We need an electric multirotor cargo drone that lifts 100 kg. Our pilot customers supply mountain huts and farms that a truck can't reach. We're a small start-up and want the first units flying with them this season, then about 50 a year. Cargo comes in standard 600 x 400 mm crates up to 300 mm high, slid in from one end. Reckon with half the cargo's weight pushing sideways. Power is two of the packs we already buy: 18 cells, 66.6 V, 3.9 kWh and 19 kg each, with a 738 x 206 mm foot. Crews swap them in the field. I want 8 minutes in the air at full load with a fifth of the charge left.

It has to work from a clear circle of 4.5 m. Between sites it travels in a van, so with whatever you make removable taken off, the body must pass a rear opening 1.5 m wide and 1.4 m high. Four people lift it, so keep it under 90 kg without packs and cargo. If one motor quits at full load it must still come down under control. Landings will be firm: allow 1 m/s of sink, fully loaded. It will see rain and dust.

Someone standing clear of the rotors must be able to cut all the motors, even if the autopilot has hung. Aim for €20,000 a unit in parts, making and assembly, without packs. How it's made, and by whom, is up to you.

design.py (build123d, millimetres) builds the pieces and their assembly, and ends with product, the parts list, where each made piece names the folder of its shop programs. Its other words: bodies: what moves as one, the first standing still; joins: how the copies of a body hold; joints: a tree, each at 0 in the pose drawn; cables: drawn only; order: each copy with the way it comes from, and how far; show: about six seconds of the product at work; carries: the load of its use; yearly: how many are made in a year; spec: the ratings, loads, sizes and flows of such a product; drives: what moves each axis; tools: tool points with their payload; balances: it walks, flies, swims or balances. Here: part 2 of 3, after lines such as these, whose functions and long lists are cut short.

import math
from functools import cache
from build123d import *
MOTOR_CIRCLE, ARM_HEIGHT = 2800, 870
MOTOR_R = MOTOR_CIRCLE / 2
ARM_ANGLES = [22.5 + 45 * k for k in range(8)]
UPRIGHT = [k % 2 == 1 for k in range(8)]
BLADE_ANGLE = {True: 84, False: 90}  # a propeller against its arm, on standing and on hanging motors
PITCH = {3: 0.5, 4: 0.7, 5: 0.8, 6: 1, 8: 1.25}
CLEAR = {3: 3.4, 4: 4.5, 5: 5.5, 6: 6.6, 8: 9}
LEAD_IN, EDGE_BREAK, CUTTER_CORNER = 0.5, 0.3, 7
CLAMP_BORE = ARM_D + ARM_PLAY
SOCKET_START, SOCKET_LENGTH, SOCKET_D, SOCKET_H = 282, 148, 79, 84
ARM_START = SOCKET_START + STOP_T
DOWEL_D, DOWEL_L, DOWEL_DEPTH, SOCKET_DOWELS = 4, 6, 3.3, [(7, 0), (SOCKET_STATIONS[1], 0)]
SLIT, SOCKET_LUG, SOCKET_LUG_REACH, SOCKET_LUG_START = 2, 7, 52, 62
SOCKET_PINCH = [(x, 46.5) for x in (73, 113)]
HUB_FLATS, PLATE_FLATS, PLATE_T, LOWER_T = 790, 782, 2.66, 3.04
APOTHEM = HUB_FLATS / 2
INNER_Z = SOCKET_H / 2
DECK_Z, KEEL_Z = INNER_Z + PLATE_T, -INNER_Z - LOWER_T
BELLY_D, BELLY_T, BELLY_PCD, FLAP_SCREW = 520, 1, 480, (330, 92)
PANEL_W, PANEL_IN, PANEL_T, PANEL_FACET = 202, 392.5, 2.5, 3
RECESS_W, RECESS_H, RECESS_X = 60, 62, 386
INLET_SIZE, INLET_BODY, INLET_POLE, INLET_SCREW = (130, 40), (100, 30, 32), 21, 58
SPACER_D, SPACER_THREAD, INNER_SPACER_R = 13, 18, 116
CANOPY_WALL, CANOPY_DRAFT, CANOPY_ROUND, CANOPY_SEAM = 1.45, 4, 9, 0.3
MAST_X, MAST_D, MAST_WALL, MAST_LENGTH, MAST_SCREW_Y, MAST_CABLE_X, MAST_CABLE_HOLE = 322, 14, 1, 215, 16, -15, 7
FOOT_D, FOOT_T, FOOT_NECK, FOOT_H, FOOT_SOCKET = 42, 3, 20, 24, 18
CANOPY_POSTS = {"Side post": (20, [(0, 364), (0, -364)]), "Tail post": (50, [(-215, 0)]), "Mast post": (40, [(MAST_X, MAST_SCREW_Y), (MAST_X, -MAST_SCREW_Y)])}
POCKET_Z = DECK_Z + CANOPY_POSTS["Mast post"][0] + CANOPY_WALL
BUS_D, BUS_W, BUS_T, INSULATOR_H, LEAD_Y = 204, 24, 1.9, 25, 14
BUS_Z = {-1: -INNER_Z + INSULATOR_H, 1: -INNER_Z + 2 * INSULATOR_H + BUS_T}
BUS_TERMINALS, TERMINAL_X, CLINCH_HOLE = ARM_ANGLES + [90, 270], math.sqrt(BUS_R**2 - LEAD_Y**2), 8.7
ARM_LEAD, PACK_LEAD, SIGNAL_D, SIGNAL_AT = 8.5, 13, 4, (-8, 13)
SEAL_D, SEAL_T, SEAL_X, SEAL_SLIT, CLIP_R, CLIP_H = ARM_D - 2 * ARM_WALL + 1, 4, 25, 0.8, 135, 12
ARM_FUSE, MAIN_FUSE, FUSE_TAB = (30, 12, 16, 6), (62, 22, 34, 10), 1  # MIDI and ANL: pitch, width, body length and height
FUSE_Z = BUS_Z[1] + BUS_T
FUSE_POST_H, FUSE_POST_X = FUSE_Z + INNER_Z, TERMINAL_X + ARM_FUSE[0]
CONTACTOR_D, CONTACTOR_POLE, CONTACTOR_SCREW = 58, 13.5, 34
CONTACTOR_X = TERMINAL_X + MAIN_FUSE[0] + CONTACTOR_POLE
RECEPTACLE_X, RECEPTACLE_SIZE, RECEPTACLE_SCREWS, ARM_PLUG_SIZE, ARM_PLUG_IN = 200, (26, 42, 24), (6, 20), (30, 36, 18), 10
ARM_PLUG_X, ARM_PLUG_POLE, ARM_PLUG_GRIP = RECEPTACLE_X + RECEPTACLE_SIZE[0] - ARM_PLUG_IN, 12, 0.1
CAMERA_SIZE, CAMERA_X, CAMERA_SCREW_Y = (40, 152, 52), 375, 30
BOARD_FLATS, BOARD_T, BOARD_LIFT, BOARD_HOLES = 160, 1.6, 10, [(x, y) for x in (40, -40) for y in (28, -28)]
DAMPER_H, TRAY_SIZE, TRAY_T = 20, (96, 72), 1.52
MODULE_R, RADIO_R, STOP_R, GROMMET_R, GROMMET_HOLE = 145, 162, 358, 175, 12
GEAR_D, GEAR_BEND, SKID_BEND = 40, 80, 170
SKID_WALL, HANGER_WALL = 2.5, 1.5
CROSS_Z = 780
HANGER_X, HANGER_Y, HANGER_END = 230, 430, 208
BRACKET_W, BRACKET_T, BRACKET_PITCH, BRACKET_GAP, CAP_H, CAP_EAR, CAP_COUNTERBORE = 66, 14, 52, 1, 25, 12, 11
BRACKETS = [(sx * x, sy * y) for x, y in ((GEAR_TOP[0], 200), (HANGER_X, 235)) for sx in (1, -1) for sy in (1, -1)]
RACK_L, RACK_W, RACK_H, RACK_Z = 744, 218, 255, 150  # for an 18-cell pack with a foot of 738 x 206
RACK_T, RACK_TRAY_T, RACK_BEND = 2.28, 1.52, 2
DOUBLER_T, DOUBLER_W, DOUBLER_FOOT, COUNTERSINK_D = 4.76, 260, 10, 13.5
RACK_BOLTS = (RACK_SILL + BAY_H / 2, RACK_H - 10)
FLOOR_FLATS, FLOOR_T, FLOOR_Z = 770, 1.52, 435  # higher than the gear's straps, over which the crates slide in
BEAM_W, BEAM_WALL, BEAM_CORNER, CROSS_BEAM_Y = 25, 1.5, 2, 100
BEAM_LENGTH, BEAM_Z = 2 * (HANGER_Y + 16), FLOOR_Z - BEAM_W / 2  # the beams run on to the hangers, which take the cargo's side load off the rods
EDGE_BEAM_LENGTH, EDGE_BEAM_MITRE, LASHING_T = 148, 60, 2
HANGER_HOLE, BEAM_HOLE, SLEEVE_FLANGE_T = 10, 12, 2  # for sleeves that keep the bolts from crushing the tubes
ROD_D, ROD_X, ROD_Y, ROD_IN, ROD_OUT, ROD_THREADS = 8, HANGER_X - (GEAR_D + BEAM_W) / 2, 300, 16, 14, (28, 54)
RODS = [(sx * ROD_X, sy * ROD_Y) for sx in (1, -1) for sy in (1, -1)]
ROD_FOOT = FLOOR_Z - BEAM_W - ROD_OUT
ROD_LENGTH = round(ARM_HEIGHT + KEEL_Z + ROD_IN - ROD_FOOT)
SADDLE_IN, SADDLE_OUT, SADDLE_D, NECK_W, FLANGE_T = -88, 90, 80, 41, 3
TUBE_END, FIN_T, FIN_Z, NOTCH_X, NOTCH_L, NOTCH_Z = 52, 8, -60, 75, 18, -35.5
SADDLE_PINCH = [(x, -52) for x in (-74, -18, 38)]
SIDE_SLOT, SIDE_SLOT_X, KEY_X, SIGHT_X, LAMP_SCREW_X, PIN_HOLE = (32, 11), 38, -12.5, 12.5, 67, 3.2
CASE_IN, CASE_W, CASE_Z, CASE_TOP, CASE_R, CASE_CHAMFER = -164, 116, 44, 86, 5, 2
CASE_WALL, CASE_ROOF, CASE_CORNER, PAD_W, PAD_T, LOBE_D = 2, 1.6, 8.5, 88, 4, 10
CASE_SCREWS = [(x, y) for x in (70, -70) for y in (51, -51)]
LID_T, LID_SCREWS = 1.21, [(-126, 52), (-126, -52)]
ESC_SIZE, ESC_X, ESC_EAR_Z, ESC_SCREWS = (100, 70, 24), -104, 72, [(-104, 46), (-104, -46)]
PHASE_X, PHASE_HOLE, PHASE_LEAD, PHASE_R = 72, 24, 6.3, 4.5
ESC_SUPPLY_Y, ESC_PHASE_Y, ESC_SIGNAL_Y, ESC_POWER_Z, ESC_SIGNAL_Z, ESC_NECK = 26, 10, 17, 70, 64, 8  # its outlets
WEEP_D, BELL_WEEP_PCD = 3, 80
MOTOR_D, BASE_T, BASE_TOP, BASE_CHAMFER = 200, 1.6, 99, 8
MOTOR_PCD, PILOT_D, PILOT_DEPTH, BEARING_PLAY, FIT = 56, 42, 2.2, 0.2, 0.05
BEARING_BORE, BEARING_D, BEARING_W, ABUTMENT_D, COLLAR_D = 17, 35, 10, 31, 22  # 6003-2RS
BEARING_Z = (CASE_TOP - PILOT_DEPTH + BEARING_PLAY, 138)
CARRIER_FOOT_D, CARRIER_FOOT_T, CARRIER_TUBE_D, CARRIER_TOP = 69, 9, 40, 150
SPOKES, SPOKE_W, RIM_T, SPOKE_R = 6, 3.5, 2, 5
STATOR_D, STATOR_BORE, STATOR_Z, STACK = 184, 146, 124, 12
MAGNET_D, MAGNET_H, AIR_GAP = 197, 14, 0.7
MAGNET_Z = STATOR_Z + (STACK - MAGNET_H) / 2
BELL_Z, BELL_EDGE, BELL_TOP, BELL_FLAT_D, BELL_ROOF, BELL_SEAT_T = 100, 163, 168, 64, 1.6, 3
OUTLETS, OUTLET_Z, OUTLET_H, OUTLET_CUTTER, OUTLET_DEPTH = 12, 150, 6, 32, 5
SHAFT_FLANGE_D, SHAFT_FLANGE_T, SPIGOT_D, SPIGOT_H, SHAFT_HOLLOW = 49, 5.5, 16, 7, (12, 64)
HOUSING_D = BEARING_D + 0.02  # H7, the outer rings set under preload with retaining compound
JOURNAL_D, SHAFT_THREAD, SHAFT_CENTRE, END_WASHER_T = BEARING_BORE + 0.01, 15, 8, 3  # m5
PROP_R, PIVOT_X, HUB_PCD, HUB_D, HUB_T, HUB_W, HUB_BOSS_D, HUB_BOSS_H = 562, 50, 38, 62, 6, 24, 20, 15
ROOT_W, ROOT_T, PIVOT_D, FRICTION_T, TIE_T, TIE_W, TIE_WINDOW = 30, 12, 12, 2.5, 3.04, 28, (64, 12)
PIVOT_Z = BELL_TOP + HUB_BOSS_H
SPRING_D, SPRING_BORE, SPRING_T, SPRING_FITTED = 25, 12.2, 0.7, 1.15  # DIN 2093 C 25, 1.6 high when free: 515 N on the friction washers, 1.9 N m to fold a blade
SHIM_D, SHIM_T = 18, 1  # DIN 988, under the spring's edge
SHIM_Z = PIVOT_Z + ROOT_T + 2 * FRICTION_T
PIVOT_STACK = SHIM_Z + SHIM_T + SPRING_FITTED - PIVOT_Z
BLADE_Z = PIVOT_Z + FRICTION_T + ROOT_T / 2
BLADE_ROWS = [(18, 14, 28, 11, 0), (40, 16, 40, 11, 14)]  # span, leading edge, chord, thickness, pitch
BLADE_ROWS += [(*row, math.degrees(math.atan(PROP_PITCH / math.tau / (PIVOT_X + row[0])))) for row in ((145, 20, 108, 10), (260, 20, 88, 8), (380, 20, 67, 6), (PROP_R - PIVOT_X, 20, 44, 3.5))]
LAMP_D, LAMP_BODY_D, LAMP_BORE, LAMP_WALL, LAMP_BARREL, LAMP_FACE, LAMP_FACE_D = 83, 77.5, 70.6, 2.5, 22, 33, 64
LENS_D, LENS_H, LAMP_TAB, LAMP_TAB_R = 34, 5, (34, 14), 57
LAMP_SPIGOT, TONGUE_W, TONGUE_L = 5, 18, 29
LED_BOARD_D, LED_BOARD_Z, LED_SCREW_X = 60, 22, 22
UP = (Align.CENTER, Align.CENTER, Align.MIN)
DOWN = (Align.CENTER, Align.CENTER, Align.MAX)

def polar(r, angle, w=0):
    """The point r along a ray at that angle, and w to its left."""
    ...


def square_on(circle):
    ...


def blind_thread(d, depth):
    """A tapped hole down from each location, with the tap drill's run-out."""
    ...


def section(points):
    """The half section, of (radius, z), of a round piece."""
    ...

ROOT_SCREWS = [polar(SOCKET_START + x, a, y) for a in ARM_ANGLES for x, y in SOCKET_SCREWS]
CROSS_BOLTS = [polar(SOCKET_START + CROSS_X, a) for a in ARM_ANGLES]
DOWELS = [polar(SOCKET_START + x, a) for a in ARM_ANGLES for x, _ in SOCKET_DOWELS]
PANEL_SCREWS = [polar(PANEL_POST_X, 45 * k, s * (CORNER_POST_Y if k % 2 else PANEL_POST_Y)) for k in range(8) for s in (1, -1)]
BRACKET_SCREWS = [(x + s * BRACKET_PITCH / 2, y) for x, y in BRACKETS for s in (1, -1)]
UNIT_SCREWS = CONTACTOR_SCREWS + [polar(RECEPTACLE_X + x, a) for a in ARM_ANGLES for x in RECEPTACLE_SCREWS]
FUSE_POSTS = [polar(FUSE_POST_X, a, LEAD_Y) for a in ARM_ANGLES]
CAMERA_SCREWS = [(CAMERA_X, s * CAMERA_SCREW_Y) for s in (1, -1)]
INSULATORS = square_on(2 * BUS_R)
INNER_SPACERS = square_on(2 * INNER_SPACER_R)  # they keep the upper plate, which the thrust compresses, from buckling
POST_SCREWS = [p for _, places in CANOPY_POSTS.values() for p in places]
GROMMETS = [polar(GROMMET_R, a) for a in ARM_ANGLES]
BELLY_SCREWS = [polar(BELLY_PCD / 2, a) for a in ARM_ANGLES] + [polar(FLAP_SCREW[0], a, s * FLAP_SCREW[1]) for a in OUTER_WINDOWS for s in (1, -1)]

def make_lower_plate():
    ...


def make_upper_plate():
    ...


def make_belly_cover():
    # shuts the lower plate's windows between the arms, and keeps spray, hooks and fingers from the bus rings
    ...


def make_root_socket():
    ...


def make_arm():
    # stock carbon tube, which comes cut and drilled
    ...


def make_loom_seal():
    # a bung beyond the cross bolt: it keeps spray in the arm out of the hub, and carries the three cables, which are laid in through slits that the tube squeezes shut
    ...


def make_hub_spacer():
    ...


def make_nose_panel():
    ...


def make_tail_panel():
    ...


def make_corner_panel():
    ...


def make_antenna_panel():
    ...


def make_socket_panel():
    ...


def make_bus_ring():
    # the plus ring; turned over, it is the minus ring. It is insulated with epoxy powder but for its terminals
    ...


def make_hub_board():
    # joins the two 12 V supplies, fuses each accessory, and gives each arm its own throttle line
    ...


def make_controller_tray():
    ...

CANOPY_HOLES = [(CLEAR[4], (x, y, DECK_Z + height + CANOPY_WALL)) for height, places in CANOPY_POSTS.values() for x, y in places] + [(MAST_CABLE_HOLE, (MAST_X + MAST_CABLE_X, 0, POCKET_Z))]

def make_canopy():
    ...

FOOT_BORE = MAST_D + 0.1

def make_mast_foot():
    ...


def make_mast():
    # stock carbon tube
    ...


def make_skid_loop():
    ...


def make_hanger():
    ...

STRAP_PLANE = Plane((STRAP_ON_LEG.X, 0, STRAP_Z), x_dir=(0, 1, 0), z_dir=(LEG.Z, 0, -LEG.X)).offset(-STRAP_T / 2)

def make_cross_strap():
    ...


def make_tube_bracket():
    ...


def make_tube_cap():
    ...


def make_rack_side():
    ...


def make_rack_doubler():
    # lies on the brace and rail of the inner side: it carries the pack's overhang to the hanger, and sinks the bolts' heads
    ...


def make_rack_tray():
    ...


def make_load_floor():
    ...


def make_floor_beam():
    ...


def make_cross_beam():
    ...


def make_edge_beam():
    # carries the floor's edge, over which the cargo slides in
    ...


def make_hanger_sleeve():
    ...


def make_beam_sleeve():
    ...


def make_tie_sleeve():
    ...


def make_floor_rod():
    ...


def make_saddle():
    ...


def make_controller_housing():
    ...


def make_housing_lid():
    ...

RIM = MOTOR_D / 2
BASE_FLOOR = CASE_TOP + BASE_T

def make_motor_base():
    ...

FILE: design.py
CARRIER_END, CARRIER_NECK, SEAT_R = BEARING_Z[0] + 0.2, BASE_FLOOR + CARRIER_FOOT_T, STATOR_BORE / 2 - FIT
SPOKE_TOP = STATOR_Z + STACK + 1.5
CARRIER_PILOT = [((PILOT_D - FIT) / 2 - LEAD_IN, CARRIER_END), ((PILOT_D - FIT) / 2, CARRIER_END + LEAD_IN), ((PILOT_D - FIT) / 2, BASE_FLOOR), (CARRIER_FOOT_D / 2, BASE_FLOOR)]
CARRIER_WAIST = [(CARRIER_FOOT_D / 2, CARRIER_NECK), (CARRIER_TUBE_D / 2, CARRIER_NECK), (CARRIER_TUBE_D / 2, STATOR_Z)]
CARRIER_SEAT = [(SEAT_R - LEAD_IN, STATOR_Z), (SEAT_R, STATOR_Z + LEAD_IN), (SEAT_R, STATOR_Z + STACK), (SEAT_R + 2, STATOR_Z + STACK), (SEAT_R + 2, SPOKE_TOP)]
CARRIER_HEAD = [(CARRIER_TUBE_D / 2, SPOKE_TOP), (CARRIER_TUBE_D / 2, CARRIER_TOP)]
CARRIER_BORE = [(HOUSING_D / 2 + LEAD_IN, CARRIER_END), (HOUSING_D / 2, CARRIER_END + LEAD_IN), (HOUSING_D / 2, BEARING_Z[1] + BEARING_W), (ABUTMENT_D / 2, BEARING_Z[1] + BEARING_W), (ABUTMENT_D / 2, CARRIER_TOP)]


def spoke_windows():
    with BuildSketch() as windows:
        Circle(SEAT_R - RIM_T)
        Circle(CARRIER_TUBE_D / 2 + 1, mode=Mode.SUBTRACT)
        with PolarLocations(STATOR_BORE / 4, SPOKES, 180 / SPOKES):
            Rectangle(STATOR_BORE / 2, SPOKE_W, mode=Mode.SUBTRACT)
        fillet(windows.vertices(), SPOKE_R)
    return windows.sketch


def make_stator_carrier():
    with BuildPart() as carrier:
        revolve(section(CARRIER_PILOT + CARRIER_WAIST + CARRIER_SEAT + CARRIER_HEAD + CARRIER_BORE[::-1]), Axis.Z)
        extrude(spoke_windows().moved(Pos(0, 0, STATOR_Z)), SPOKE_TOP - STATOR_Z, dir=(0, 0, 1), mode=Mode.SUBTRACT)
        with Locations([(x, y, BASE_FLOOR) for x, y in square_on(MOTOR_PCD)]):
            Cylinder(6 / 2, CARRIER_FOOT_T, align=UP, mode=Mode.SUBTRACT)
    return carrier.part


BELL_SEAT, BELL_BORE_R = BELL_TOP - BELL_SEAT_T, MAGNET_D / 2 + FIT
BELL_OUTSIDE = [(BELL_FLAT_D / 2, BELL_TOP), (RIM - 1, BELL_EDGE), (RIM, BELL_EDGE - 1), (RIM, BELL_Z)]
BELL_INSIDE = [(BELL_BORE_R + 0.3, BELL_Z), (BELL_BORE_R, BELL_Z + LEAD_IN), (BELL_BORE_R, MAGNET_Z + MAGNET_H), (RIM - 2.2, MAGNET_Z + MAGNET_H), (RIM - 2.2, BELL_EDGE - BELL_ROOF),
               (RIM / 2, BELL_SEAT), (SPIGOT_D / 2, BELL_SEAT)]
OUTLET_R = RIM + OUTLET_CUTTER / 2 - OUTLET_DEPTH


def make_bell():
    with BuildPart() as bell:
        revolve(section(BELL_OUTSIDE + BELL_INSIDE + [(SPIGOT_D / 2, BELL_TOP)]), Axis.Z)
        with Locations((0, 0, OUTLET_Z)):
            with PolarLocations(OUTLET_R, OUTLETS):
                Cylinder(OUTLET_CUTTER / 2, OUTLET_H, align=UP, mode=Mode.SUBTRACT)
        with Locations([(x, y, BELL_TOP) for x, y in square_on(HUB_PCD)]):
            Hole(CLEAR[5] / 2, BELL_SEAT_T)
        with Locations(square_on(BELL_WEEP_PCD)):
            Hole(WEEP_D / 2)
    return bell.part


SHAFT_END, SHAFT_TOP, SPIGOT_R = BEARING_Z[0] + 0.5, BELL_SEAT + SPIGOT_H, (SPIGOT_D - 0.03) / 2
SHAFT_STEM = [(JOURNAL_D / 2 - LEAD_IN, SHAFT_END), (JOURNAL_D / 2, SHAFT_END + 1), (JOURNAL_D / 2, BEARING_Z[1] + BEARING_W), (COLLAR_D / 2, BEARING_Z[1] + BEARING_W),
              (COLLAR_D / 2, BELL_SEAT - SHAFT_FLANGE_T), (SHAFT_FLANGE_D / 2, BELL_SEAT - SHAFT_FLANGE_T), (SHAFT_FLANGE_D / 2, BELL_SEAT)]
SHAFT_SPIGOT = [(SPIGOT_R, BELL_SEAT), (SPIGOT_R, SHAFT_TOP - LEAD_IN), (SPIGOT_R - LEAD_IN, SHAFT_TOP)]


def make_rotor_shaft():
    with BuildPart() as shaft:
        revolve(section([(0, SHAFT_END), *SHAFT_STEM, *SHAFT_SPIGOT, (0, SHAFT_TOP)]), Axis.Z)
        with Locations((0, 0, SHAFT_TOP)):
            Hole(SHAFT_HOLLOW[0] / 2, SHAFT_HOLLOW[1])
        with Locations(Pos(0, 0, SHAFT_END) * Rot(180, 0, 0)):
            blind_thread(6, SHAFT_THREAD)
            Cone(0, SHAFT_CENTRE / 2, SHAFT_CENTRE / 2 / math.tan(math.radians(30)), align=DOWN, mode=Mode.SUBTRACT)
        with Locations([(x, y, BELL_SEAT) for x, y in square_on(HUB_PCD)]):
            Hole(5 / 2, SHAFT_FLANGE_T)
    return shaft.part


SLEEVES = {"bearing spacer": (COLLAR_D - 1, BEARING_BORE + 0.5, BEARING_Z[1] - BEARING_Z[0] - BEARING_W), "end washer": (COLLAR_D, CLEAR[6], END_WASHER_T),
           "pivot bush": (PIVOT_D - 0.06, 8.1, PIVOT_STACK)}  # outside, bore, length; the pivot screw clamps the strap solid on the bush


def sleeve(outside, bore, length):
    with BuildPart() as ring:
        Cylinder(outside / 2, length, align=UP)
        chamfer(ring.edges().filter_by(GeomType.CIRCLE), EDGE_BREAK)
        Hole(bore / 2)
    return ring.part


def make_bearing_spacer():
    return sleeve(*SLEEVES["bearing spacer"])


def make_end_washer():
    return sleeve(*SLEEVES["end washer"])


def make_pivot_bush():
    return sleeve(*SLEEVES["pivot bush"])


PIVOTS = [(PIVOT_X, 0), (-PIVOT_X, 0)]


def propeller_hub_outline():
    with BuildSketch() as outline:
        Circle(HUB_D / 2)
        SlotCenterToCenter(2 * PIVOT_X, HUB_W)
        fillet(outline.vertices().filter_by(lambda v: abs(v.X) < HUB_D / 2 and abs(v.Y) > 1), 8)
    return outline.sketch


def make_propeller_hub():
    with BuildPart() as hub:
        extrude(propeller_hub_outline(), HUB_T)
        with Locations(PIVOTS):
            Cylinder(HUB_BOSS_D / 2, HUB_BOSS_H, align=UP)
            Hole(8 / 2)
        Hole(SPIGOT_D / 2)
        with Locations(square_on(HUB_PCD)):
            Hole(CLEAR[5] / 2)
    return hub.part


def make_propeller_strap():
    with BuildPart() as strap:
        with BuildSketch():
            SlotCenterToCenter(2 * PIVOT_X, TIE_W)
            SlotOverall(*TIE_WINDOW, mode=Mode.SUBTRACT)
            with Locations(PIVOTS):
                Circle(8.4 / 2, mode=Mode.SUBTRACT)
        extrude(amount=TIE_T)
    return strap.part


LAMP_DRAFT = 1
LAMP_PIN_Z = LAMP_SCREW_X - SADDLE_OUT


@cache
def lamp_moulding():
    slope = math.tan(math.radians(LAMP_DRAFT))
    spigot, bore, body, inside = CLAMP_BORE / 2 - 0.1, LAMP_BORE / 2, LAMP_BODY_D / 2, LAMP_FACE - LAMP_WALL
    shell = [(0, LAMP_FACE + LENS_H - 2), (LENS_D / 2 - 7, LAMP_FACE + LENS_H - 2), (LENS_D / 2 - 5, LAMP_FACE + LENS_H), (LENS_D / 2 - 1, LAMP_FACE + LENS_H), (LENS_D / 2, LAMP_FACE),
             (LAMP_FACE_D / 2, LAMP_FACE), (body - slope * LAMP_BARREL, LAMP_BARREL), (body, 3), (LAMP_D / 2 - 0.1, 3), (LAMP_D / 2, 0), (spigot, 0), (spigot - slope * TONGUE_L / 2, -TONGUE_L),
             (bore + slope * TONGUE_L, -TONGUE_L), (bore - slope * LAMP_BARREL, LAMP_BARREL), (LAMP_FACE_D / 2 - 1.7, inside), (LENS_D / 2 - 2.5, inside), (LENS_D / 2 - 3.5, inside + 3), (0, inside + 3)]
    with BuildPart() as cap:
        revolve(section(shell), Axis.Z)
        with BuildSketch(Plane.XY.offset(-TONGUE_L)):  # half of the spigot stays long: it takes the screws, and shuts the saddle's notch against rain
            with Locations((0, TONGUE_W / 2 + 20)):
                Rectangle(100, 40)
        extrude(amount=TONGUE_L - LAMP_SPIGOT, taper=LAMP_DRAFT, mode=Mode.SUBTRACT)
        with BuildSketch(Plane.XY.offset(3)):  # grip ribs
            with PolarLocations(body + 0.4, 9, -30, 240, endpoint=True):
                Rectangle(4, 3.2)
        extrude(amount=LAMP_BARREL - 4, taper=LAMP_DRAFT)
        with BuildSketch():  # the hollow tab in line with the saddle's fin
            with Locations((0, -(LAMP_TAB_R + 30) / 2)):
                RectangleRounded(LAMP_TAB[0], LAMP_TAB_R - 30, 5)
            Circle(bore + 1, mode=Mode.SUBTRACT)
        extrude(amount=LAMP_TAB[1], taper=LAMP_DRAFT)
        with BuildSketch():
            with Locations((0, -(LAMP_TAB_R + 30) / 2)):
                RectangleRounded(LAMP_TAB[0] - 2 * LAMP_WALL, LAMP_TAB_R - 30 - 2 * LAMP_WALL, 2.5)
            Circle(body - 0.5, mode=Mode.SUBTRACT)
        extrude(amount=LAMP_TAB[1] - LAMP_WALL, taper=LAMP_DRAFT, mode=Mode.SUBTRACT)
        with Locations([(s * LED_SCREW_X, 0, LED_BOARD_Z) for s in (1, -1)]):
            Cone(3, 3.2, inside - LED_BOARD_Z, align=UP)
            Cone(1.2, 1.1, inside - LED_BOARD_Z, align=UP, mode=Mode.SUBTRACT)
    return cap.part


def make_lamp_cap():
    moulding = lamp_moulding()
    with BuildPart() as cap:
        add(moulding)
        with Locations((0, 0, LAMP_PIN_Z)):
            Cylinder(PIN_HOLE / 2, LAMP_D, rotation=(0, 90, 0), mode=Mode.SUBTRACT)
    return cap.part


def make_lamp_board():
    # six LEDs in two strings
    with BuildPart() as board:
        Cylinder(LED_BOARD_D / 2, BOARD_T, align=UP)
        with GridLocations(2 * LED_SCREW_X, 1, 2, 1):
            Hole(3.2 / 2)
    return board.part


# ---------------------------------------------------------------- bought parts

HEX_KEY = {"ISO4762": {4: 3, 5: 4, 6: 5}, "ISO7380": {3: 2, 4: 2.5, 5: 3, 6: 4, 8: 5}}
HEAD = {"ISO4762": {4: (7, 4), 5: (8.5, 5), 6: (10, 6)}, "ISO7380": {3: (5.7, 1.65), 4: (7.6, 2.2), 5: (9.5, 2.75), 6: (10.5, 3.3), 8: (14, 4.4)}, "TAPPING": {2.9: (5.5, 2.4), 4.2: (8, 3.5)}}
NUT = {"ISO7040 M5": (5, 8, 6.3), "ISO7040 M6": (6, 10, 7), "ISO7040 M8": (8, 13, 9.2), "ISO4032 M8": (8, 13, 6.8), "ISO4035 M6": (6, 10, 3), "ISO4035 M10x0.75": (10, 16, 5)}


@cache
def screw(name):
    kind, size = name.split()
    d, length = (float(v) for v in size.lstrip("M").split("x"))
    width, height = HEAD[kind][d]
    crown = [(width / 2, height - 0.1 * d), (width / 2 - 0.1 * d, height)] if kind == "ISO4762" else [(width / 2, 0.2 * height), (0.4 * width, 0.65 * height), (0.25 * width, height)]
    tip = [(0.1 * d, -length), (d / 2, 0.8 * d - length)] if kind == "TAPPING" else [(0.4 * d, -length), (d / 2, 0.1 * d - length)]
    with BuildPart() as part:
        revolve(section([(0, -length), *tip, (d / 2, 0), (width / 2, 0), *crown, (0, height)]), Axis.Z)
        if kind in HEX_KEY:
            with BuildSketch(Plane.XY.offset(height)):
                RegularPolygon(HEX_KEY[kind][d] / 2, 6, major_radius=False)
            extrude(amount=-0.55 * height, mode=Mode.SUBTRACT)
    return part.part


def make_rack_bolt():
    # ISO 10642 M6 x 60
    with BuildPart() as bolt:
        revolve(section([(0, -60), (2.4, -60), (3, -59.4), (3, -3.72), (6.72, 0), (0, 0)]), Axis.Z)
        with BuildSketch():
            RegularPolygon(2, 6, major_radius=False)
        extrude(amount=-2.6, mode=Mode.SUBTRACT)
    return bolt.part


def make_dowel():
    with BuildPart() as pin:
        Cylinder(DOWEL_D / 2, DOWEL_L, align=UP)
        chamfer(pin.edges().filter_by(GeomType.CIRCLE), 0.4)
    return pin.part


def make_clinch_nut():
    with BuildPart() as part:
        Cylinder(5.5, 4, align=UP)
        Cylinder(CLINCH_HOLE / 2, 0.9, align=DOWN)
        Hole(3)
    return part.part


def make_disc_spring():
    # as fitted
    bore, rim, rise = SPRING_BORE / 2, SPRING_D / 2, SPRING_FITTED - SPRING_T
    with BuildPart() as spring:
        revolve(section([(bore, 0), (rim, rise), (rim, SPRING_FITTED), (bore, SPRING_T)]), Axis.Z)
    return spring.part


def make_lashing_ring():
    # its plate lies under a rod's nut, and its ring is folded flat toward +x
    with BuildPart() as lashing:
        with BuildSketch():
            with Locations((5, 0)):
                RectangleRounded(32, 20, 4)
            Circle(CLEAR[8] / 2, mode=Mode.SUBTRACT)
        extrude(amount=LASHING_T)
        with Locations((17, 0, 0)):
            Box(8, 12, 7, align=UP)
        with Locations((32, 0, 3.5)):
            Torus(15, 2)
    return lashing.part


@cache
def nut(name):
    d, flats, height = NUT[name]
    with BuildPart() as part:
        with BuildSketch():
            RegularPolygon(flats / 2, 6, major_radius=False)
            Circle(d / 2, mode=Mode.SUBTRACT)
        extrude(amount=height)
    return part.part


def ring(outside, bore, height):
    with BuildPart() as part:
        Cylinder(outside / 2, height, align=UP)
        Hole(bore / 2)
    return part.part


def pillar(d, height, thread, stud=0, sides=6):
    """A spacer, insulator or damper with a tapped hole above, and below it a stud or another tapped hole."""
    with BuildPart() as part:
        with BuildSketch():
            RegularPolygon(d / 2, sides, major_radius=False) if sides else Circle(d / 2)
        extrude(amount=height)
        if stud:
            Cylinder(thread / 2, stud, align=DOWN)
        else:
            Cylinder(thread / 2, pillar_depth(height), align=UP, mode=Mode.SUBTRACT)
        with Locations((0, 0, height)):
            Hole(thread / 2, pillar_depth(height))
    return part.part


def pillar_depth(height):
    return min(height / 2, 10)


def grommet(hole, bore, wall):
    """Its groove lies from z = 0 to the wall's thickness."""
    r, lip = hole / 2, hole * 0.565
    with BuildPart() as part:
        revolve(section([(bore / 2, -2), (r, -2), (lip, 0), (r, 0), (r, wall), (lip, wall), (lip, wall + 1.5), (bore / 2, wall + 1.5)]), Axis.Z)
    return part.part


PHASES = [polar(PHASE_R, a) for a in (-60, 180, 60)]


def make_phase_grommet():
    # it is squeezed in its hole, grips each of the three leads, and keeps the motor's water out of the housing
    with BuildPart() as seal:
        add(grommet(PHASE_HOLE + 0.4, 0, CASE_ROOF + BASE_T))
        with Locations(PHASES):
            Hole(PHASE_LEAD / 2)
    return seal.part


def ribbed_plug(head_d, head_t, bore):
    """Its head lies under z = 0."""
    with BuildPart() as plug:
        Cylinder(head_d / 2, head_t, align=DOWN)
        fillet(plug.edges().sort_by(Axis.Z)[0], head_t / 2)
        Cylinder(bore / 2 - 0.7, 14, align=UP)
        with Locations([(0, 0, z) for z in (4, 8, 12)]):
            Cylinder(bore / 2 + 0.3, 1)
        Cylinder(bore / 2 - 3, 14, align=UP, mode=Mode.SUBTRACT)
    return plug.part


def make_tube_plug():
    return ribbed_plug(GEAR_D, 4, GEAR_D - 2 * HANGER_WALL)


def make_shaft_plug():
    # keeps rain out of the hollow shaft
    return ribbed_plug(SPIGOT_D - 1, 2, SHAFT_HOLLOW[0])


LUG_T = 2.5


def lug(lead):
    with BuildPart() as part:
        with Locations((4, 0, 0)):
            Box(20, round(1.4 * lead), LUG_T, align=UP)
        with Locations((22, 0, lead / 2 + 0.5)):
            Cylinder(lead / 2 + 0.5, 18, rotation=(0, 90, 0))
        Hole(6.4 / 2)
    return part.part


def make_cable_clip():
    with BuildPart() as clip:
        Box(16, 16, 2, align=UP)
        Box(6, 3, CLIP_H, align=UP)
        with Locations(Pos(0, 0, CLIP_H) * Rot(0, 90, 0)):
            Cylinder(SIGNAL_D / 2 + 1.5, 6)
            Hole(SIGNAL_D / 2)
        with Locations((0, 0, CLIP_H)):
            Box(6, SIGNAL_D - 1, SIGNAL_D, align=UP, mode=Mode.SUBTRACT)
    return clip.part


def make_stator():
    # 36 wound teeth
    with BuildPart() as stator:
        with BuildSketch():
            Circle(STATOR_D / 2)
            with PolarLocations(STATOR_D / 2, 36, 5):
                Rectangle(30, 3, mode=Mode.SUBTRACT)
            Circle(STATOR_BORE / 2, mode=Mode.SUBTRACT)
        extrude(amount=STACK)
        with Locations((0, 0, STACK / 2)):
            with PolarLocations((STATOR_D + STATOR_BORE) / 4 + 1, 36):
                Box(11, 10, STACK + 12)
    return stator.part


def make_magnet_ring():
    # 42 magnets in a steel band
    with BuildPart() as magnets:
        with BuildSketch():
            Circle(MAGNET_D / 2)
            Circle(STATOR_D / 2 + AIR_GAP, mode=Mode.SUBTRACT)
            with PolarLocations(STATOR_D / 2 + AIR_GAP, 42):
                Rectangle(6, 2.5, mode=Mode.SUBTRACT)
        extrude(amount=MAGNET_H)
    return magnets.part


def make_speed_controller():
    # its back lies on the housing's roof, with a thermal pad between them
    with BuildPart() as esc:
        with Locations((ESC_X, 0, CASE_TOP - CASE_ROOF)):
            Box(*ESC_SIZE, align=DOWN)
        fillet(esc.edges().filter_by(Axis.Z), 5)
        with BuildSketch(Plane.XY.offset(ESC_EAR_Z)):
            with Locations((ESC_X, 0)):
                SlotCenterToCenter(2 * ESC_SCREWS[0][1], 10, rotation=90)
            with Locations(ESC_SCREWS):
                Circle(CLEAR[4] / 2, mode=Mode.SUBTRACT)
        extrude(amount=-3)
        with BuildSketch(Plane.YZ.offset(ESC_X + ESC_SIZE[0] / 2)):
            with Locations((ESC_SUPPLY_Y, ESC_POWER_Z), (-ESC_SUPPLY_Y, ESC_POWER_Z)):  # supply and signal leads are potted in, and end in the arm plug
                Circle(ARM_LEAD / 2 + 1)
            with Locations((ESC_SIGNAL_Y, ESC_SIGNAL_Z)):
                Circle(SIGNAL_D / 2 + 1)
            with Locations([(phase * ESC_PHASE_Y, ESC_POWER_Z) for phase in (-1, 0, 1)]):  # a bullet socket for each phase, and a keyed one for the lamp
                Circle(PHASE_LEAD / 2 + 1.3)
                Circle(PHASE_LEAD / 2 + 0.3, mode=Mode.SUBTRACT)
            with Locations((-ESC_SIGNAL_Y, ESC_SIGNAL_Z - 0.5)):
                Trapezoid(8, 5, 75)
                Rectangle(4.6, 3.4, mode=Mode.SUBTRACT)
        extrude(amount=ESC_NECK)
    return esc.part


def aerofoil(span, nose, chord, thickness, pitch, hand):
    """A blade's section: the leading edge at +y, raised for hand 1."""
    turn = math.radians(pitch)
    place = lambda u, v: (span, nose - u * chord * math.cos(turn) - v * thickness * math.sin(turn), hand * ((nose - u * chord) * math.sin(turn) + v * thickness * math.cos(turn)))
    back = [(0, 0), (0.06, 0.3), (0.3, 0.56), (0.65, 0.42), (1, 0.05)]
    face = [(1, -0.05), (0.65, -0.24), (0.3, -0.42), (0.06, -0.26), (0, 0)]
    return Wire([Edge.make_spline([place(*p) for p in back]), Edge.make_line(place(*back[-1]), place(*face[0])), Edge.make_spline([place(*p) for p in face])])


def make_blade(hand):
    # the second blade of a rotor has the hand of the first, not of its mirror image, so that both lift
    with BuildPart() as blade:
        with BuildSketch():
            with Locations((5, 0)):
                SlotCenterToCenter(10, ROOT_W)
                with Locations((10, 0)):
                    RectangleRounded(20, ROOT_W, 3)
        extrude(amount=ROOT_T / 2, both=True)
        add(Solid.make_loft([aerofoil(*row, hand) for row in BLADE_ROWS], ruled=True))
        Hole(PIVOT_D / 2)
    return blade.part


def module(length, width, height, plugs=2):
    """A cased electronic unit with a row of sockets in each end."""
    with BuildPart() as case:
        with BuildSketch():
            RectangleRounded(length, width, 4)
        extrude(amount=height)
        chamfer(case.edges().group_by(Axis.Z)[-1], 1.5)
        with Locations((0, 0, height / 2)):
            with GridLocations(length, 13, 2, plugs):
                Box(2, 10, 6, mode=Mode.SUBTRACT)
    return case.part


def make_radio():
    with BuildPart() as radio:
        add(module(80, 70, 22, 4))
        with Locations((0, 0, 22)):  # its fan
            Box(40, 40, 8, align=UP)
            Cylinder(18.5, 8, align=UP, mode=Mode.SUBTRACT)
            Cylinder(8, 7, align=UP)
            with PolarLocations(12, 7):
                Box(11, 1.2, 6, align=UP)
    return radio.part


def fuse(pitch, width, length, height):
    """A bolt-down link: its first hole at the origin, its second along x."""
    with BuildPart() as link:
        with BuildSketch():
            with Locations((pitch / 2, 0)):
                RectangleRounded(pitch + min(width, 16), width, 2)
            with Locations((0, 0), (pitch, 0)):
                Circle(6.4 / 2, mode=Mode.SUBTRACT)
        extrude(amount=FUSE_TAB)
        with Locations((pitch / 2, 0, 0)):
            Box(length, width, height, align=UP)
    return link.part


def make_contactor():
    with BuildPart() as contactor:
        Cylinder(CONTACTOR_D / 2, FUSE_POST_H - 6, align=UP)
        with BuildSketch():
            SlotCenterToCenter(2 * CONTACTOR_SCREW, 12)
        extrude(amount=10)
        with GridLocations(2 * CONTACTOR_SCREW, 1, 2, 1):
            Cylinder(2, 9, align=UP, mode=Mode.SUBTRACT)
        with GridLocations(2 * CONTACTOR_POLE, 1, 2, 1):
            Cylinder(9, FUSE_POST_H, align=UP)
            with Locations((0, 0, FUSE_POST_H)):
                Hole(3, 12)
    return contactor.part


def arm_plug_section(at, grip=0):
    """Two cut corners key the plug."""
    with BuildSketch(Plane.YZ.offset(at)) as outline:
        Rectangle(ARM_PLUG_SIZE[1] - grip, ARM_PLUG_SIZE[2] - grip)
        chamfer(outline.vertices().group_by(Axis.X)[-1], 4)
    return outline.sketch


def make_arm_plug():
    with BuildPart() as plug:
        extrude(arm_plug_section(0), ARM_PLUG_SIZE[0], dir=(1, 0, 0))
        chamfer(plug.faces().sort_by(Axis.X)[0].edges(), 1)
    return plug.part


def make_arm_receptacle():
    length, width, height = RECEPTACLE_SIZE
    with BuildPart() as receptacle:
        Box(length, width, height, align=(Align.MIN, Align.CENTER, Align.CENTER))
        Box(length, 12, INNER_Z, align=(Align.MIN, Align.CENTER, Align.MAX))
        extrude(arm_plug_section(length - ARM_PLUG_IN, ARM_PLUG_GRIP), ARM_PLUG_IN, dir=(1, 0, 0), mode=Mode.SUBTRACT)
        with Locations([(x, 0, -INNER_Z) for x in RECEPTACLE_SCREWS]):
            Cylinder(2, 9, align=UP, mode=Mode.SUBTRACT)
    return receptacle.part


def make_battery_socket():
    with BuildPart() as inlet:
        with BuildSketch():
            RectangleRounded(*INLET_SIZE, 5)
            with GridLocations(2 * INLET_SCREW, 1, 2, 1):
                Circle(3.2 / 2, mode=Mode.SUBTRACT)
        extrude(amount=2)
        Box(*INLET_BODY, align=DOWN)
        with Locations((0, 0, 2)):
            with GridLocations(2 * INLET_POLE + 6, 1, 2, 1):
                Box(42, 24, 18, align=DOWN, mode=Mode.SUBTRACT)
            with GridLocations(2 * INLET_POLE, 1, 2, 1):
                with Locations((0, 0, -1)):  # a shroud round each pin, whose tip is insulated, keeps fingers off
                    Cylinder(11, 17, align=DOWN)
                    Cylinder(9.5, 17, align=DOWN, mode=Mode.SUBTRACT)
                    Cylinder(7, 17, align=DOWN)
    return inlet.part


def make_camera():
    depth, width, height = CAMERA_SIZE
    with BuildPart() as camera:
        with BuildSketch(Plane.YZ.offset(-depth / 2)):
            with Locations((0, height / 2)):
                RectangleRounded(width, height, 22)
            with Locations((0, height)):
                Trapezoid(76, 12, 45)
        extrude(amount=depth)
        with Locations(Plane.YZ.offset(depth / 2)):
            with Locations((52, height / 2), (-52, height / 2)):  # its two lamps
                Cone(11, 15, 5, align=DOWN, mode=Mode.SUBTRACT)
                with Locations((0, 0, -7)):
                    Sphere(7)
            with Locations((0, height / 2)):  # its lens
                Cylinder(16, 2, align=UP)
                Cone(8, 12, 4, mode=Mode.SUBTRACT)
        with GridLocations(1, 2 * CAMERA_SCREW_Y, 1, 2):
            Cylinder(2, 9, align=UP, mode=Mode.SUBTRACT)
    return camera.part


def make_satellite_antenna():
    # its socket's floor lies at z = 0
    r = FOOT_BORE / 2
    with BuildPart() as puck:
        revolve(section([(0, 0), (r, 0), (r, -12), (10, -12), (12, 4), (52, 6), (56, 10), (56, 18), (50, 23), (0, 26)]), Axis.Z)
    return puck.part


WHIP_OUT, WHIP_H = 50, 182


def make_whip_antenna():
    with BuildPart() as whip:
        with Locations(Plane.YZ):
            Cylinder(3, 10, align=DOWN)
            Cylinder(5, WHIP_OUT, align=UP)
        with Locations((WHIP_OUT, 0, 0)):
            Sphere(6.5)
            Cone(6, 4, WHIP_H, align=UP)
    return whip.part


def make_arming_button():
    with BuildPart() as button:
        Cylinder(5, 20, align=DOWN)
        Cylinder(8, 2, align=UP)
        Cylinder(4.5, 4, align=UP)
    return button.part


# ---------------------------------------------------------------- places

HUB = Pos(0, 0, ARM_HEIGHT)
OVER = Rot(180, 0, 0)
OUTWARD = Plane.YZ.location
ARMS = [HUB * Rot(0, 0, a) for a in ARM_ANGLES]
ROOTS = [arm * Pos(SOCKET_START, 0, 0) for arm in ARMS]
PODS = [arm * Pos(MOTOR_R, 0, 0) * Rot(0 if up else 180, 0, 0) for arm, up in zip(ARMS, UPRIGHT)]
ROTORS = [pod * Rot(0, 0, BLADE_ANGLE[up]) for pod, up in zip(PODS, UPRIGHT)]
HINGES = [rotor * Rot(0, 0, turn) * Pos(PIVOT_X, 0, 0) for rotor in ROTORS for turn in (0, 180)]
LAMPS = [pod * Pos(SADDLE_OUT, 0, 0) * OUTWARD for pod in PODS]
FACES = [HUB * Rot(0, 0, 45 * k) for k in range(8)]
SIDES, REAR_CORNERS = FACES[2::4], FACES[3:6:2]
RACKS = [Rot(0, 0, a) * Pos(0, HANGER_Y + GEAR_D / 2, RACK_Z) for a in (0, 180)]
RINGS = {-1: HUB * Pos(0, 0, BUS_Z[-1] + BUS_T) * OVER, 1: HUB * Pos(0, 0, BUS_Z[1])}
TERMINALS = {pole: [HUB * Rot(0, 0, a) * Pos(TERMINAL_X, pole * LEAD_Y, z) * Rot(90 - 90 * pole, 0, 0) for a in BUS_TERMINALS] for pole, z in ((-1, BUS_Z[-1]), (1, FUSE_Z))}
FUSE_ENDS = [terminal * Pos((ARM_FUSE if i < 8 else MAIN_FUSE)[0], 0, FUSE_TAB) for i, terminal in enumerate(TERMINALS[1])]
PACK_POLES = [side * Pos(CONTACTOR_X + CONTACTOR_POLE, LEAD_Y, FUSE_Z) for side in SIDES]
TIES = [Pos(sx * (ROD_X + BEAM_W / 2), sy * HANGER_Y, BEAM_Z) * Rot(0, sx * 90, 0) for sx in (1, -1) for sy in (1, -1)]
BOARD_Z = DECK_Z + BOARD_LIFT
TRAY_Z = BOARD_Z + BOARD_T + DAMPER_H
MAST_Z = POCKET_Z + FOOT_H - FOOT_SOCKET


def on(frames, places, z, turn=Rot(0, 0, 0)):
    """Each of the places, at height z in each of the frames."""
    return [frame * Pos(x, y, z) * turn for frame in frames for x, y in places]


def copies(shape, places):
    return [shape.moved(place) for place in places]

# Machine screws are of class 10.9; those that go into metal are set with thread locker. The shaft screw only clamps the bearings: no drive torque passes it.
FASTENERS = {
    "Socket screw": "ISO7380 M6x12", "Socket pinch screw": "ISO4762 M5x16", "Cross bolt": "ISO4762 M6x100", "Cross nut": "ISO7040 M6", "Bracket screw": "ISO7380 M6x16", "Cap screw": "ISO4762 M6x25",
    "Spacer screw": "ISO7380 M8x16", "Panel screw": "TAPPING 4.2x13", "Inlet screw": "TAPPING 2.9x9.5", "Unit screw": "ISO7380 M4x10", "Terminal screw": "ISO7380 M6x10",
    "Fuse post screw": "ISO7380 M6x10", "Tie bolt": "ISO4762 M6x80", "Tie nut": "ISO7040 M6", "Bus nut": "ISO7040 M5", "Post screw": "ISO7380 M4x8", "Board post screw": "ISO7380 M3x6",
    "Bus screw": "ISO7380 M5x10", "Tray screw": "ISO7380 M3x8", "Canopy screw": "ISO7380 M4x8", "Mast screw": "ISO7380 M4x12", "Antenna nut": "ISO4035 M6", "Button nut": "ISO4035 M10x0.75",
    "Rack bolt": "ISO10642 M6x60", "Rack nut": "ISO7040 M6", "Rod nut": "ISO4032 M8", "Floor nut": "ISO7040 M8", "Saddle pinch screw": "ISO4762 M5x16", "Key screw": "ISO7380 M3x5",
    "Lamp screw": "ISO7380 M3x5", "Saddle screw": "ISO7380 M5x16", "Lid screw": "ISO7380 M3x8", "Controller screw": "ISO7380 M4x10", "Motor screw": "ISO7380 M6x14", "Shaft screw": "ISO7380 M6x16",
    "Hub screw": "ISO4762 M5x14", "Pivot screw": "ISO7380 M8x35", "Board screw": "TAPPING 2.9x9.5", "Belly screw": "ISO7380 M3x4",
}


def fit(name, places):
    size = FASTENERS[name]
    return copies(nut(size) if size in NUT else screw(size), places)


if __name__ == "__main__":
    here = [(0, 0)]
    sideways = [Rot(s * 90, 0, 0) * Pos(0, 0, SADDLE_D / 2) for s in (1, -1)]
    rack_bolts = [rack * Pos(s * HANGER_X, 0, z) * Rot(-90, 0, 0) for rack in RACKS for s in (1, -1) for z in RACK_BOLTS]
    terminal_screws = on(TERMINALS[-1], here, LUG_T) + on(TERMINALS[1], here, FUSE_TAB) + on(FUSE_ENDS[:8], here, LUG_T) + FUSE_ENDS[8:] + on(PACK_POLES, here, LUG_T)
    posts = {name: copies(pillar(7, height, 4), on([HUB], places, DECK_Z)) for name, (height, places) in CANOPY_POSTS.items()}
    upright_hinges, hanging_hinges = [h for k, h in enumerate(HINGES) if UPRIGHT[k // 2]], [h for k, h in enumerate(HINGES) if not UPRIGHT[k // 2]]
    assembly = Compound(children=[
        HUB * Pos(0, 0, KEEL_Z) * make_lower_plate(),  # Lower plate-1
        HUB * Pos(0, 0, INNER_Z) * make_upper_plate(),  # Upper plate-1
        HUB * Pos(0, 0, KEEL_Z - BELLY_T) * make_belly_cover(),  # Belly cover-1
        *fit("Belly screw", on([HUB], BELLY_SCREWS, KEEL_Z - BELLY_T, OVER)),  # Belly screw
        *copies(make_dowel(), on([HUB], DOWELS, KEEL_Z)),  # Socket dowel
        *copies(make_root_socket(), ROOTS),  # Root socket
        *fit("Socket screw", on([HUB], ROOT_SCREWS, KEEL_Z, OVER) + on([HUB], ROOT_SCREWS, DECK_Z)),  # Socket screw
        *fit("Socket pinch screw", on(ROOTS, SOCKET_PINCH, SOCKET_LUG + SLIT / 2)),  # Socket pinch screw
        *copies(make_arm(), on(ARMS, [(ARM_START, 0)], 0)),  # Arm
        *copies(make_loom_seal(), on(ROOTS, [(SEAL_X, 0)], 0, OUTWARD)),  # Loom seal
        *fit("Cross bolt", on([HUB], CROSS_BOLTS, DECK_Z)),  # Cross bolt
        *fit("Cross nut", on([HUB], CROSS_BOLTS, KEEL_Z, OVER)),  # Cross nut
        *copies(make_hub_spacer(), on([HUB], RODS + INNER_SPACERS, 0)),  # Hub spacer
        *fit("Spacer screw", on([HUB], INNER_SPACERS, KEEL_Z, OVER) + on([HUB], RODS + INNER_SPACERS, DECK_Z)),  # Spacer screw
        FACES[0] * make_nose_panel(),  # Nose panel-1
        FACES[4] * make_tail_panel(),  # Tail panel-1
        *copies(make_corner_panel(), FACES[1::6]),  # Corner panel
        *copies(make_antenna_panel(), REAR_CORNERS),  # Antenna panel
        *copies(make_socket_panel(), SIDES),  # Socket panel
        *fit("Panel screw", on([HUB], PANEL_SCREWS, KEEL_Z, OVER)),  # Panel screw
        *copies(make_battery_socket(), on(SIDES, [(APOTHEM, 0)], 0, OUTWARD)),  # Battery socket
        *fit("Inlet screw", on(SIDES, [(APOTHEM + 2, s * INLET_SCREW) for s in (1, -1)], 0, OUTWARD)),  # Inlet screw
        *copies(make_whip_antenna(), on(REAR_CORNERS, [(RECESS_X, 0)], 0)),  # Whip antenna
        *fit("Antenna nut", on(REAR_CORNERS, [(RECESS_X - PANEL_T, 0)], 0, OUTWARD * OVER)),  # Antenna nut
        FACES[4] * Pos(APOTHEM, 0, 0) * OUTWARD * make_arming_button(),  # Arming button-1
        *fit("Button nut", on([FACES[4]], [(PANEL_IN, 0)], 0, OUTWARD * OVER)),  # Button nut
        HUB * Pos(CAMERA_X, 0, -INNER_Z) * make_camera(),  # Camera-1
        *copies(make_contactor(), on(SIDES, [(CONTACTOR_X, LEAD_Y)], -INNER_Z)),  # Contactor
        *copies(make_arm_receptacle(), on(ARMS, [(RECEPTACLE_X, 0)], 0)),  # Arm receptacle
        *copies(make_arm_plug(), on(ARMS, [(ARM_PLUG_X, 0)], 0)),  # Arm plug
        *fit("Unit screw", on([HUB], UNIT_SCREWS + CAMERA_SCREWS, KEEL_Z, OVER)),  # Unit screw
        *copies(pillar(14, FUSE_POST_H, 6), on([HUB], FUSE_POSTS, -INNER_Z)),  # Fuse post
        *fit("Fuse post screw", on([HUB], FUSE_POSTS, KEEL_Z, OVER)),  # Fuse post screw
        *copies(fuse(*ARM_FUSE), TERMINALS[1][:8]),  # Arm fuse
        *copies(fuse(*MAIN_FUSE), TERMINALS[1][8:]),  # Main fuse
        *copies(pillar(14, INSULATOR_H, 5, 10), on([HUB], INSULATORS, BUS_Z[-1], OVER) + on([HUB], INSULATORS, BUS_Z[1], OVER)),  # Insulator
        *copies(make_bus_ring(), RINGS.values()),  # Bus ring
        *fit("Bus screw", on([HUB], INSULATORS, KEEL_Z, OVER)),  # Bus screw
        *fit("Bus nut", on([HUB], INSULATORS, BUS_Z[1] + BUS_T)),  # Bus nut
        *copies(lug(ARM_LEAD), TERMINALS[-1][:8] + FUSE_ENDS[:8]),  # Arm lug
        *copies(lug(PACK_LEAD), TERMINALS[-1][8:] + PACK_POLES),  # Pack lug
        *fit("Terminal screw", terminal_screws),  # Terminal screw
        *copies(make_clinch_nut(), on(TERMINALS[-1] + TERMINALS[1], here, -BUS_T, OVER)),  # Terminal nut
        *copies(grommet(GROMMET_HOLE, 8, PLATE_T), on([HUB], GROMMETS, INNER_Z)),  # Deck grommet
        *copies(make_cable_clip(), on(ARMS, [(CLIP_R, 0)], DECK_Z)),  # Cable clip
        *copies(pillar(5.5, BOARD_LIFT, 3), on([HUB], BOARD_HOLES, DECK_Z)),  # Board post
        *fit("Board post screw", on([HUB], BOARD_HOLES, INNER_Z, OVER)),  # Board post screw
        HUB * Pos(0, 0, BOARD_Z) * make_hub_board(),  # Hub board-1
        *copies(pillar(9, DAMPER_H, 3, 6, 0), on([HUB], BOARD_HOLES, BOARD_Z + BOARD_T)),  # Damper
        HUB * Pos(0, 0, TRAY_Z) * make_controller_tray(),  # Controller tray-1
        *fit("Tray screw", on([HUB], BOARD_HOLES, TRAY_Z + TRAY_T)),  # Tray screw
        HUB * Pos(0, 0, TRAY_Z + TRAY_T) * module(72, 46, 18, 3),  # Flight controller-1
        *copies(module(66, 44, 18), on(SIDES, [(MODULE_R, 0)], DECK_Z)),  # Regulator
        FACES[4] * Pos(RADIO_R, 0, DECK_Z) * make_radio(),  # Radio-1
        FACES[4] * Pos(STOP_R, 0, DECK_Z) * module(40, 56, 14, 4),  # Stop receiver-1
        FACES[0] * Pos(MODULE_R, 0, DECK_Z) * module(56, 42, 14),  # Satellite receiver-1
        *posts["Side post"],  # Side post
        *posts["Tail post"],  # Tail post
        *posts["Mast post"],  # Mast post
        *fit("Post screw", on([HUB], POST_SCREWS, INNER_Z, OVER)),  # Post screw
        HUB * make_canopy(),  # Canopy-1
        *fit("Canopy screw", [HUB * Pos(at) for _, at in CANOPY_HOLES[:3]]),  # Canopy screw
        HUB * Pos(MAST_X, 0, POCKET_Z) * make_mast_foot(),  # Mast foot-1
        HUB * Pos(MAST_X + MAST_CABLE_X, 0, POCKET_Z - CANOPY_WALL) * grommet(MAST_CABLE_HOLE, 4.2, CANOPY_WALL + FOOT_T),  # Mast grommet-1
        *fit("Mast screw", on([HUB], CANOPY_POSTS["Mast post"][1], POCKET_Z + FOOT_T)),  # Mast screw
        HUB * Pos(MAST_X, 0, MAST_Z) * make_mast(),  # Mast-1
        HUB * Pos(MAST_X, 0, MAST_Z + MAST_LENGTH) * make_satellite_antenna(),  # Satellite antenna-1
        *copies(make_tube_bracket(), on([Pos()], BRACKETS, CROSS_Z)),  # Tube bracket
        *fit("Bracket screw", on([HUB], BRACKET_SCREWS, -INNER_Z)),  # Bracket screw
        *copies(make_tube_cap(), on([Pos()], BRACKETS, CROSS_Z)),  # Tube cap
        *fit("Cap screw", on([Pos()], BRACKET_SCREWS, CROSS_Z - CAP_EAR, OVER)),  # Cap screw
        *copies(make_skid_loop(), [Rot(0, 0, a) for a in (0, 180)]),  # Skid loop
        *copies(make_cross_strap(), [Rot(0, 0, a) * STRAP_PLANE.location for a in (0, 180)]),  # Cross strap
        *copies(make_hanger(), [Pos(s * HANGER_X, 0, 0) for s in (1, -1)]),  # Hanger
        *copies(make_tube_plug(), [Pos(sx * HANGER_X, sy * HANGER_Y, HANGER_END) for sx in (1, -1) for sy in (1, -1)]),  # Tube plug
        *copies(make_rack_tray(), on(RACKS, [(0, RACK_W / 2)], 0)),  # Rack tray
        *copies(make_rack_side(), on(RACKS, [(0, RACK_T), (0, RACK_W)], 0, Rot(90, 0, 0))),  # Rack side
        *copies(make_rack_doubler(), on(RACKS, [(HANGER_X, RACK_T), (-HANGER_X, RACK_T)], 0, Rot(90, 0, 0) * Rot(0, 180, 0))),  # Rack doubler
        *copies(make_rack_bolt(), on(rack_bolts, here, RACK_T + DOUBLER_T)),  # Rack bolt
        *copies(make_hanger_sleeve(), on(rack_bolts, here, -GEAR_D) + on(TIES, here, GEAR_D, OVER)),  # Hanger sleeve
        *fit("Rack nut", on(rack_bolts, here, -GEAR_D - SLEEVE_FLANGE_T, OVER)),  # Rack nut
        *copies(make_floor_rod(), on([Pos()], RODS, ROD_FOOT)),  # Floor rod
        *fit("Rod nut", on([HUB], RODS, KEEL_Z, OVER) + on([Pos()], RODS, FLOOR_Z + FLOOR_T + LASHING_T)),  # Rod nut
        *copies(make_lashing_ring(), [Pos(x, y, FLOOR_Z + FLOOR_T) * Rot(0, 0, -math.copysign(90, y)) for x, y in RODS]),  # Lashing ring
        Pos(0, 0, FLOOR_Z) * make_load_floor(),  # Load floor-1
        *copies(make_floor_beam(), [Pos(s * ROD_X, 0, BEAM_Z) for s in (1, -1)]),  # Floor beam
        *copies(make_cross_beam(), [Pos(0, s * CROSS_BEAM_Y, BEAM_Z) * Rot(0, 0, 90) for s in (1, -1)]),  # Cross beam
        *copies(make_edge_beam(), [Pos(sx * (ROD_X + BEAM_W / 2), sy * CROSS_BEAM_Y, BEAM_Z) * Rot(0, 0, -sx * 90) for sx in (1, -1) for sy in (1, -1)]),  # Edge beam
        *copies(make_tie_sleeve(), on(TIES, here, -BEAM_W)),  # Tie sleeve
        *fit("Tie bolt", on(TIES, here, GEAR_D + SLEEVE_FLANGE_T)),  # Tie bolt
        *fit("Tie nut", on(TIES, here, -BEAM_W - SLEEVE_FLANGE_T, OVER)),  # Tie nut
        *copies(make_beam_sleeve(), on([Pos()], RODS, FLOOR_Z - BEAM_W)),  # Beam sleeve
        *fit("Floor nut", on([Pos()], RODS, FLOOR_Z - BEAM_W - SLEEVE_FLANGE_T, OVER)),  # Floor nut
        *copies(make_saddle(), PODS),  # Saddle
        *fit("Saddle pinch screw", [pod * Pos(x, -FIN_T - SLIT / 2, z) * Rot(90, 0, 0) for pod in PODS for x, z in SADDLE_PINCH]),  # Saddle pinch screw
        *fit("Key screw", [pod * Pos(KEY_X, 0, 0) * side for pod in PODS for side in sideways]),  # Key screw
        *copies(make_controller_housing(), PODS),  # Controller housing
        *fit("Saddle screw", on(PODS, CASE_SCREWS, CASE_Z - FLANGE_T, OVER)),  # Saddle screw
        *copies(make_housing_lid(), on(PODS, here, CASE_Z - LID_T)),  # Housing lid
        *fit("Lid screw", on(PODS, LID_SCREWS, CASE_Z - LID_T, OVER)),  # Lid screw
        *copies(make_speed_controller(), PODS),  # Speed controller
        *fit("Controller screw", on(PODS, ESC_SCREWS, ESC_EAR_Z - 3, OVER)),  # Controller screw
        *copies(make_motor_base(), PODS),  # Motor base
        *copies(make_phase_grommet(), on(PODS, [(PHASE_X, 0)], CASE_TOP - CASE_ROOF)),  # Phase grommet
        *copies(make_stator_carrier(), PODS),  # Stator carrier
        *fit("Motor screw", on(PODS, square_on(MOTOR_PCD), CASE_TOP - PAD_T, OVER)),  # Motor screw
        *copies(make_stator(), on(PODS, here, STATOR_Z)),  # Stator
        *copies(ring(BEARING_D, 22.8, BEARING_W), [pod * Pos(0, 0, z) for pod in PODS for z in BEARING_Z]),  # Bearing outer
        *copies(ring(22.8, BEARING_BORE, BEARING_W), [rotor * Pos(0, 0, z) for rotor in ROTORS for z in BEARING_Z]),  # Bearing inner
        *copies(make_bearing_spacer(), on(ROTORS, here, BEARING_Z[0] + BEARING_W)),  # Bearing spacer
        *copies(make_rotor_shaft(), ROTORS),  # Rotor shaft
        *copies(make_shaft_plug(), on(ROTORS, here, SHAFT_TOP, OVER)),  # Shaft plug
        *copies(make_end_washer(), on(ROTORS, here, BEARING_Z[0] - END_WASHER_T)),  # End washer
        *fit("Shaft screw", on(ROTORS, here, BEARING_Z[0] - END_WASHER_T, OVER)),  # Shaft screw
        *copies(make_bell(), ROTORS),  # Bell
        *copies(make_magnet_ring(), on(ROTORS, here, MAGNET_Z)),  # Magnet ring
        *copies(make_propeller_hub(), on(ROTORS, here, BELL_TOP)),  # Propeller hub
        *fit("Hub screw", on(ROTORS, square_on(HUB_PCD), BELL_TOP + HUB_T)),  # Hub screw
        *copies(make_pivot_bush(), on(HINGES, here, PIVOT_Z)),  # Pivot bush
        *copies(ring(24, 13, FRICTION_T), [hinge * Pos(0, 0, z) for hinge in HINGES for z in (PIVOT_Z, PIVOT_Z + FRICTION_T + ROOT_T)]),  # Friction washer
        *copies(ring(SHIM_D, PIVOT_D, SHIM_T), on(HINGES, here, SHIM_Z)),  # Pivot shim
        *copies(make_disc_spring(), on(HINGES, here, SHIM_Z + SHIM_T)),  # Disc spring
        *copies(make_blade(1), on(upright_hinges, here, BLADE_Z)),  # Upper blade
        *copies(make_blade(-1), on(hanging_hinges, here, BLADE_Z)),  # Lower blade
        *copies(make_propeller_strap(), on(ROTORS, here, PIVOT_Z + PIVOT_STACK)),  # Propeller strap
        *fit("Pivot screw", on(HINGES, here, PIVOT_Z + PIVOT_STACK + TIE_T)),  # Pivot screw
        *copies(make_lamp_cap(), LAMPS),  # Lamp cap
        *copies(make_lamp_board(), on(LAMPS, here, LED_BOARD_Z - BOARD_T)),  # Lamp board
        *fit("Board screw", on(LAMPS, [(LED_SCREW_X, 0), (-LED_SCREW_X, 0)], LED_BOARD_Z - BOARD_T, OVER)),  # Board screw
        *fit("Lamp screw", [pod * Pos(LAMP_SCREW_X, 0, 0) * side for pod in PODS for side in sideways]),  # Lamp screw
    ])


# ---------------------------------------------------------------- product

RED, BLACK, GREY = "#e41e22 anodised aluminium", "#1c1c1e anodised aluminium", "#3c3c3e anodised aluminium"
RED_PAINT, BLACK_PAINT, GREY_PAINT = "#e41e22 paint", "#1c1c1e paint", "#3c3c3e paint"
AL6061, AL7075, AL5052 = "aluminium 6061-T6", "aluminium 7075-T6", "aluminium 5052-H32"
TEMPERED_STEEL = "alloy steel 42CrMo4"  # as sold, about 30 HRC
MADE = {
    "Lower plate": (AL7075, BLACK), "Upper plate": (AL7075, BLACK), "Belly cover": ("ASA", "black plastic"), "Root socket": (AL6061, BLACK), "Hub spacer": (AL6061, BLACK),
    "Loom seal": ("rubber EPDM", "black rubber"),
    "Nose panel": ("PA12", RED_PAINT), "Tail panel": ("PA12", RED_PAINT), "Corner panel": ("PA12", RED_PAINT), "Antenna panel": ("PA12", RED_PAINT), "Socket panel": ("PA12", BLACK_PAINT),
    "Bus ring": ("copper", "#d8641e paint"), "Hub board": ("FR4", "green plastic"), "Controller tray": (AL5052, BLACK), "Canopy": ("ASA", "#e41e22 plastic"), "Mast foot": (AL6061, BLACK),
    "Tube bracket": (AL6061, BLACK), "Tube cap": (AL6061, BLACK), "Skid loop": (AL6061, GREY_PAINT), "Cross strap": (AL6061, GREY_PAINT), "Hanger": (AL6061, BLACK),
    "Rack tray": (AL5052, GREY_PAINT), "Rack side": (AL6061, GREY_PAINT), "Floor rod": (TEMPERED_STEEL, GREY_PAINT), "Load floor": (AL7075, GREY), "Floor beam": (AL6061, GREY_PAINT),
    "Rack doubler": (AL6061, GREY_PAINT), "Cross beam": (AL6061, GREY_PAINT), "Edge beam": (AL6061, GREY_PAINT), "Tie sleeve": (AL6061, BLACK), "Hanger sleeve": (AL6061, BLACK), "Beam sleeve": (AL6061, BLACK),
    "Saddle": (AL6061, RED), "Controller housing": (AL6061, RED), "Housing lid": (AL5052, RED), "Motor base": (AL6061, RED), "Stator carrier": (AL6061, "aluminium"), "Bell": (AL6061, RED),
    "Rotor shaft": (TEMPERED_STEEL, "nickel"), "Bearing spacer": (AL6061, "aluminium"), "End washer": ("stainless steel 303", "stainless steel"),
    "Propeller hub": (AL7075, BLACK), "Propeller strap": (AL7075, BLACK), "Pivot bush": (TEMPERED_STEEL, "nickel"), "Lamp cap": ("PC", "#1fa81f plastic"), "Lamp board": ("FR4", "white plastic"),
}


def thread(d, start, end, male=False, pitch=None):
    return {"male": male, "d": d, "pitch": pitch or PITCH[d], "from": start, "to": end}


def unit(name, grams, finish="black plastic", material="ABS", threads=()):
    return {"bought": name, "grams": grams, "finish": finish, "material": material, "threads": list(threads)}


def pillar_unit(name, grams, height, d, stud, finish="stainless steel", material="stainless steel 304"):
    depth = pillar_depth(height)
    return unit(name, grams, finish, material, [thread(d, (0, 0, 0), (0, 0, -stud or depth), stud > 0), thread(d, (0, 0, height), (0, 0, height - depth))])


MOTOR = "frameless outrunner motor 184 x 12, 36 slots, 42 poles, 65 rpm/V, 66.6 V 9.5 kW peak"
pieces = {name: {"folder": name.lower().replace(" ", "_"), "material": material, "finish": finish} for name, (material, finish) in MADE.items()}
pieces["Floor rod"]["threads"] = [thread(ROD_D, (0, 0, 0), (0, 0, ROD_THREADS[1]), True), thread(ROD_D, (0, 0, ROD_LENGTH), (0, 0, ROD_LENGTH - ROD_THREADS[0]), True)]
pieces["Hub spacer"]["threads"] = [thread(ROD_D, (0, 0, s * INNER_Z), (0, 0, s * (INNER_Z - SPACER_THREAD))) for s in (1, -1)]
pieces |= {name: {"bought": size, "finish": "blackened steel"} for name, size in FASTENERS.items()}
pieces |= {name: pillar_unit(f"hex spacer M4 x {height}, female-female", round(height / 9 + 1), height, 4, 0, "aluminium", AL6061) for name, (height, _) in CANOPY_POSTS.items()}
pieces |= {
    "Stator": unit(MOTOR, 850, "copper", "copper"),  # copper wound on electrical steel
    "Magnet ring": unit(MOTOR, 340, "nickel", "mild steel S235"),  # neodymium magnets in a steel band
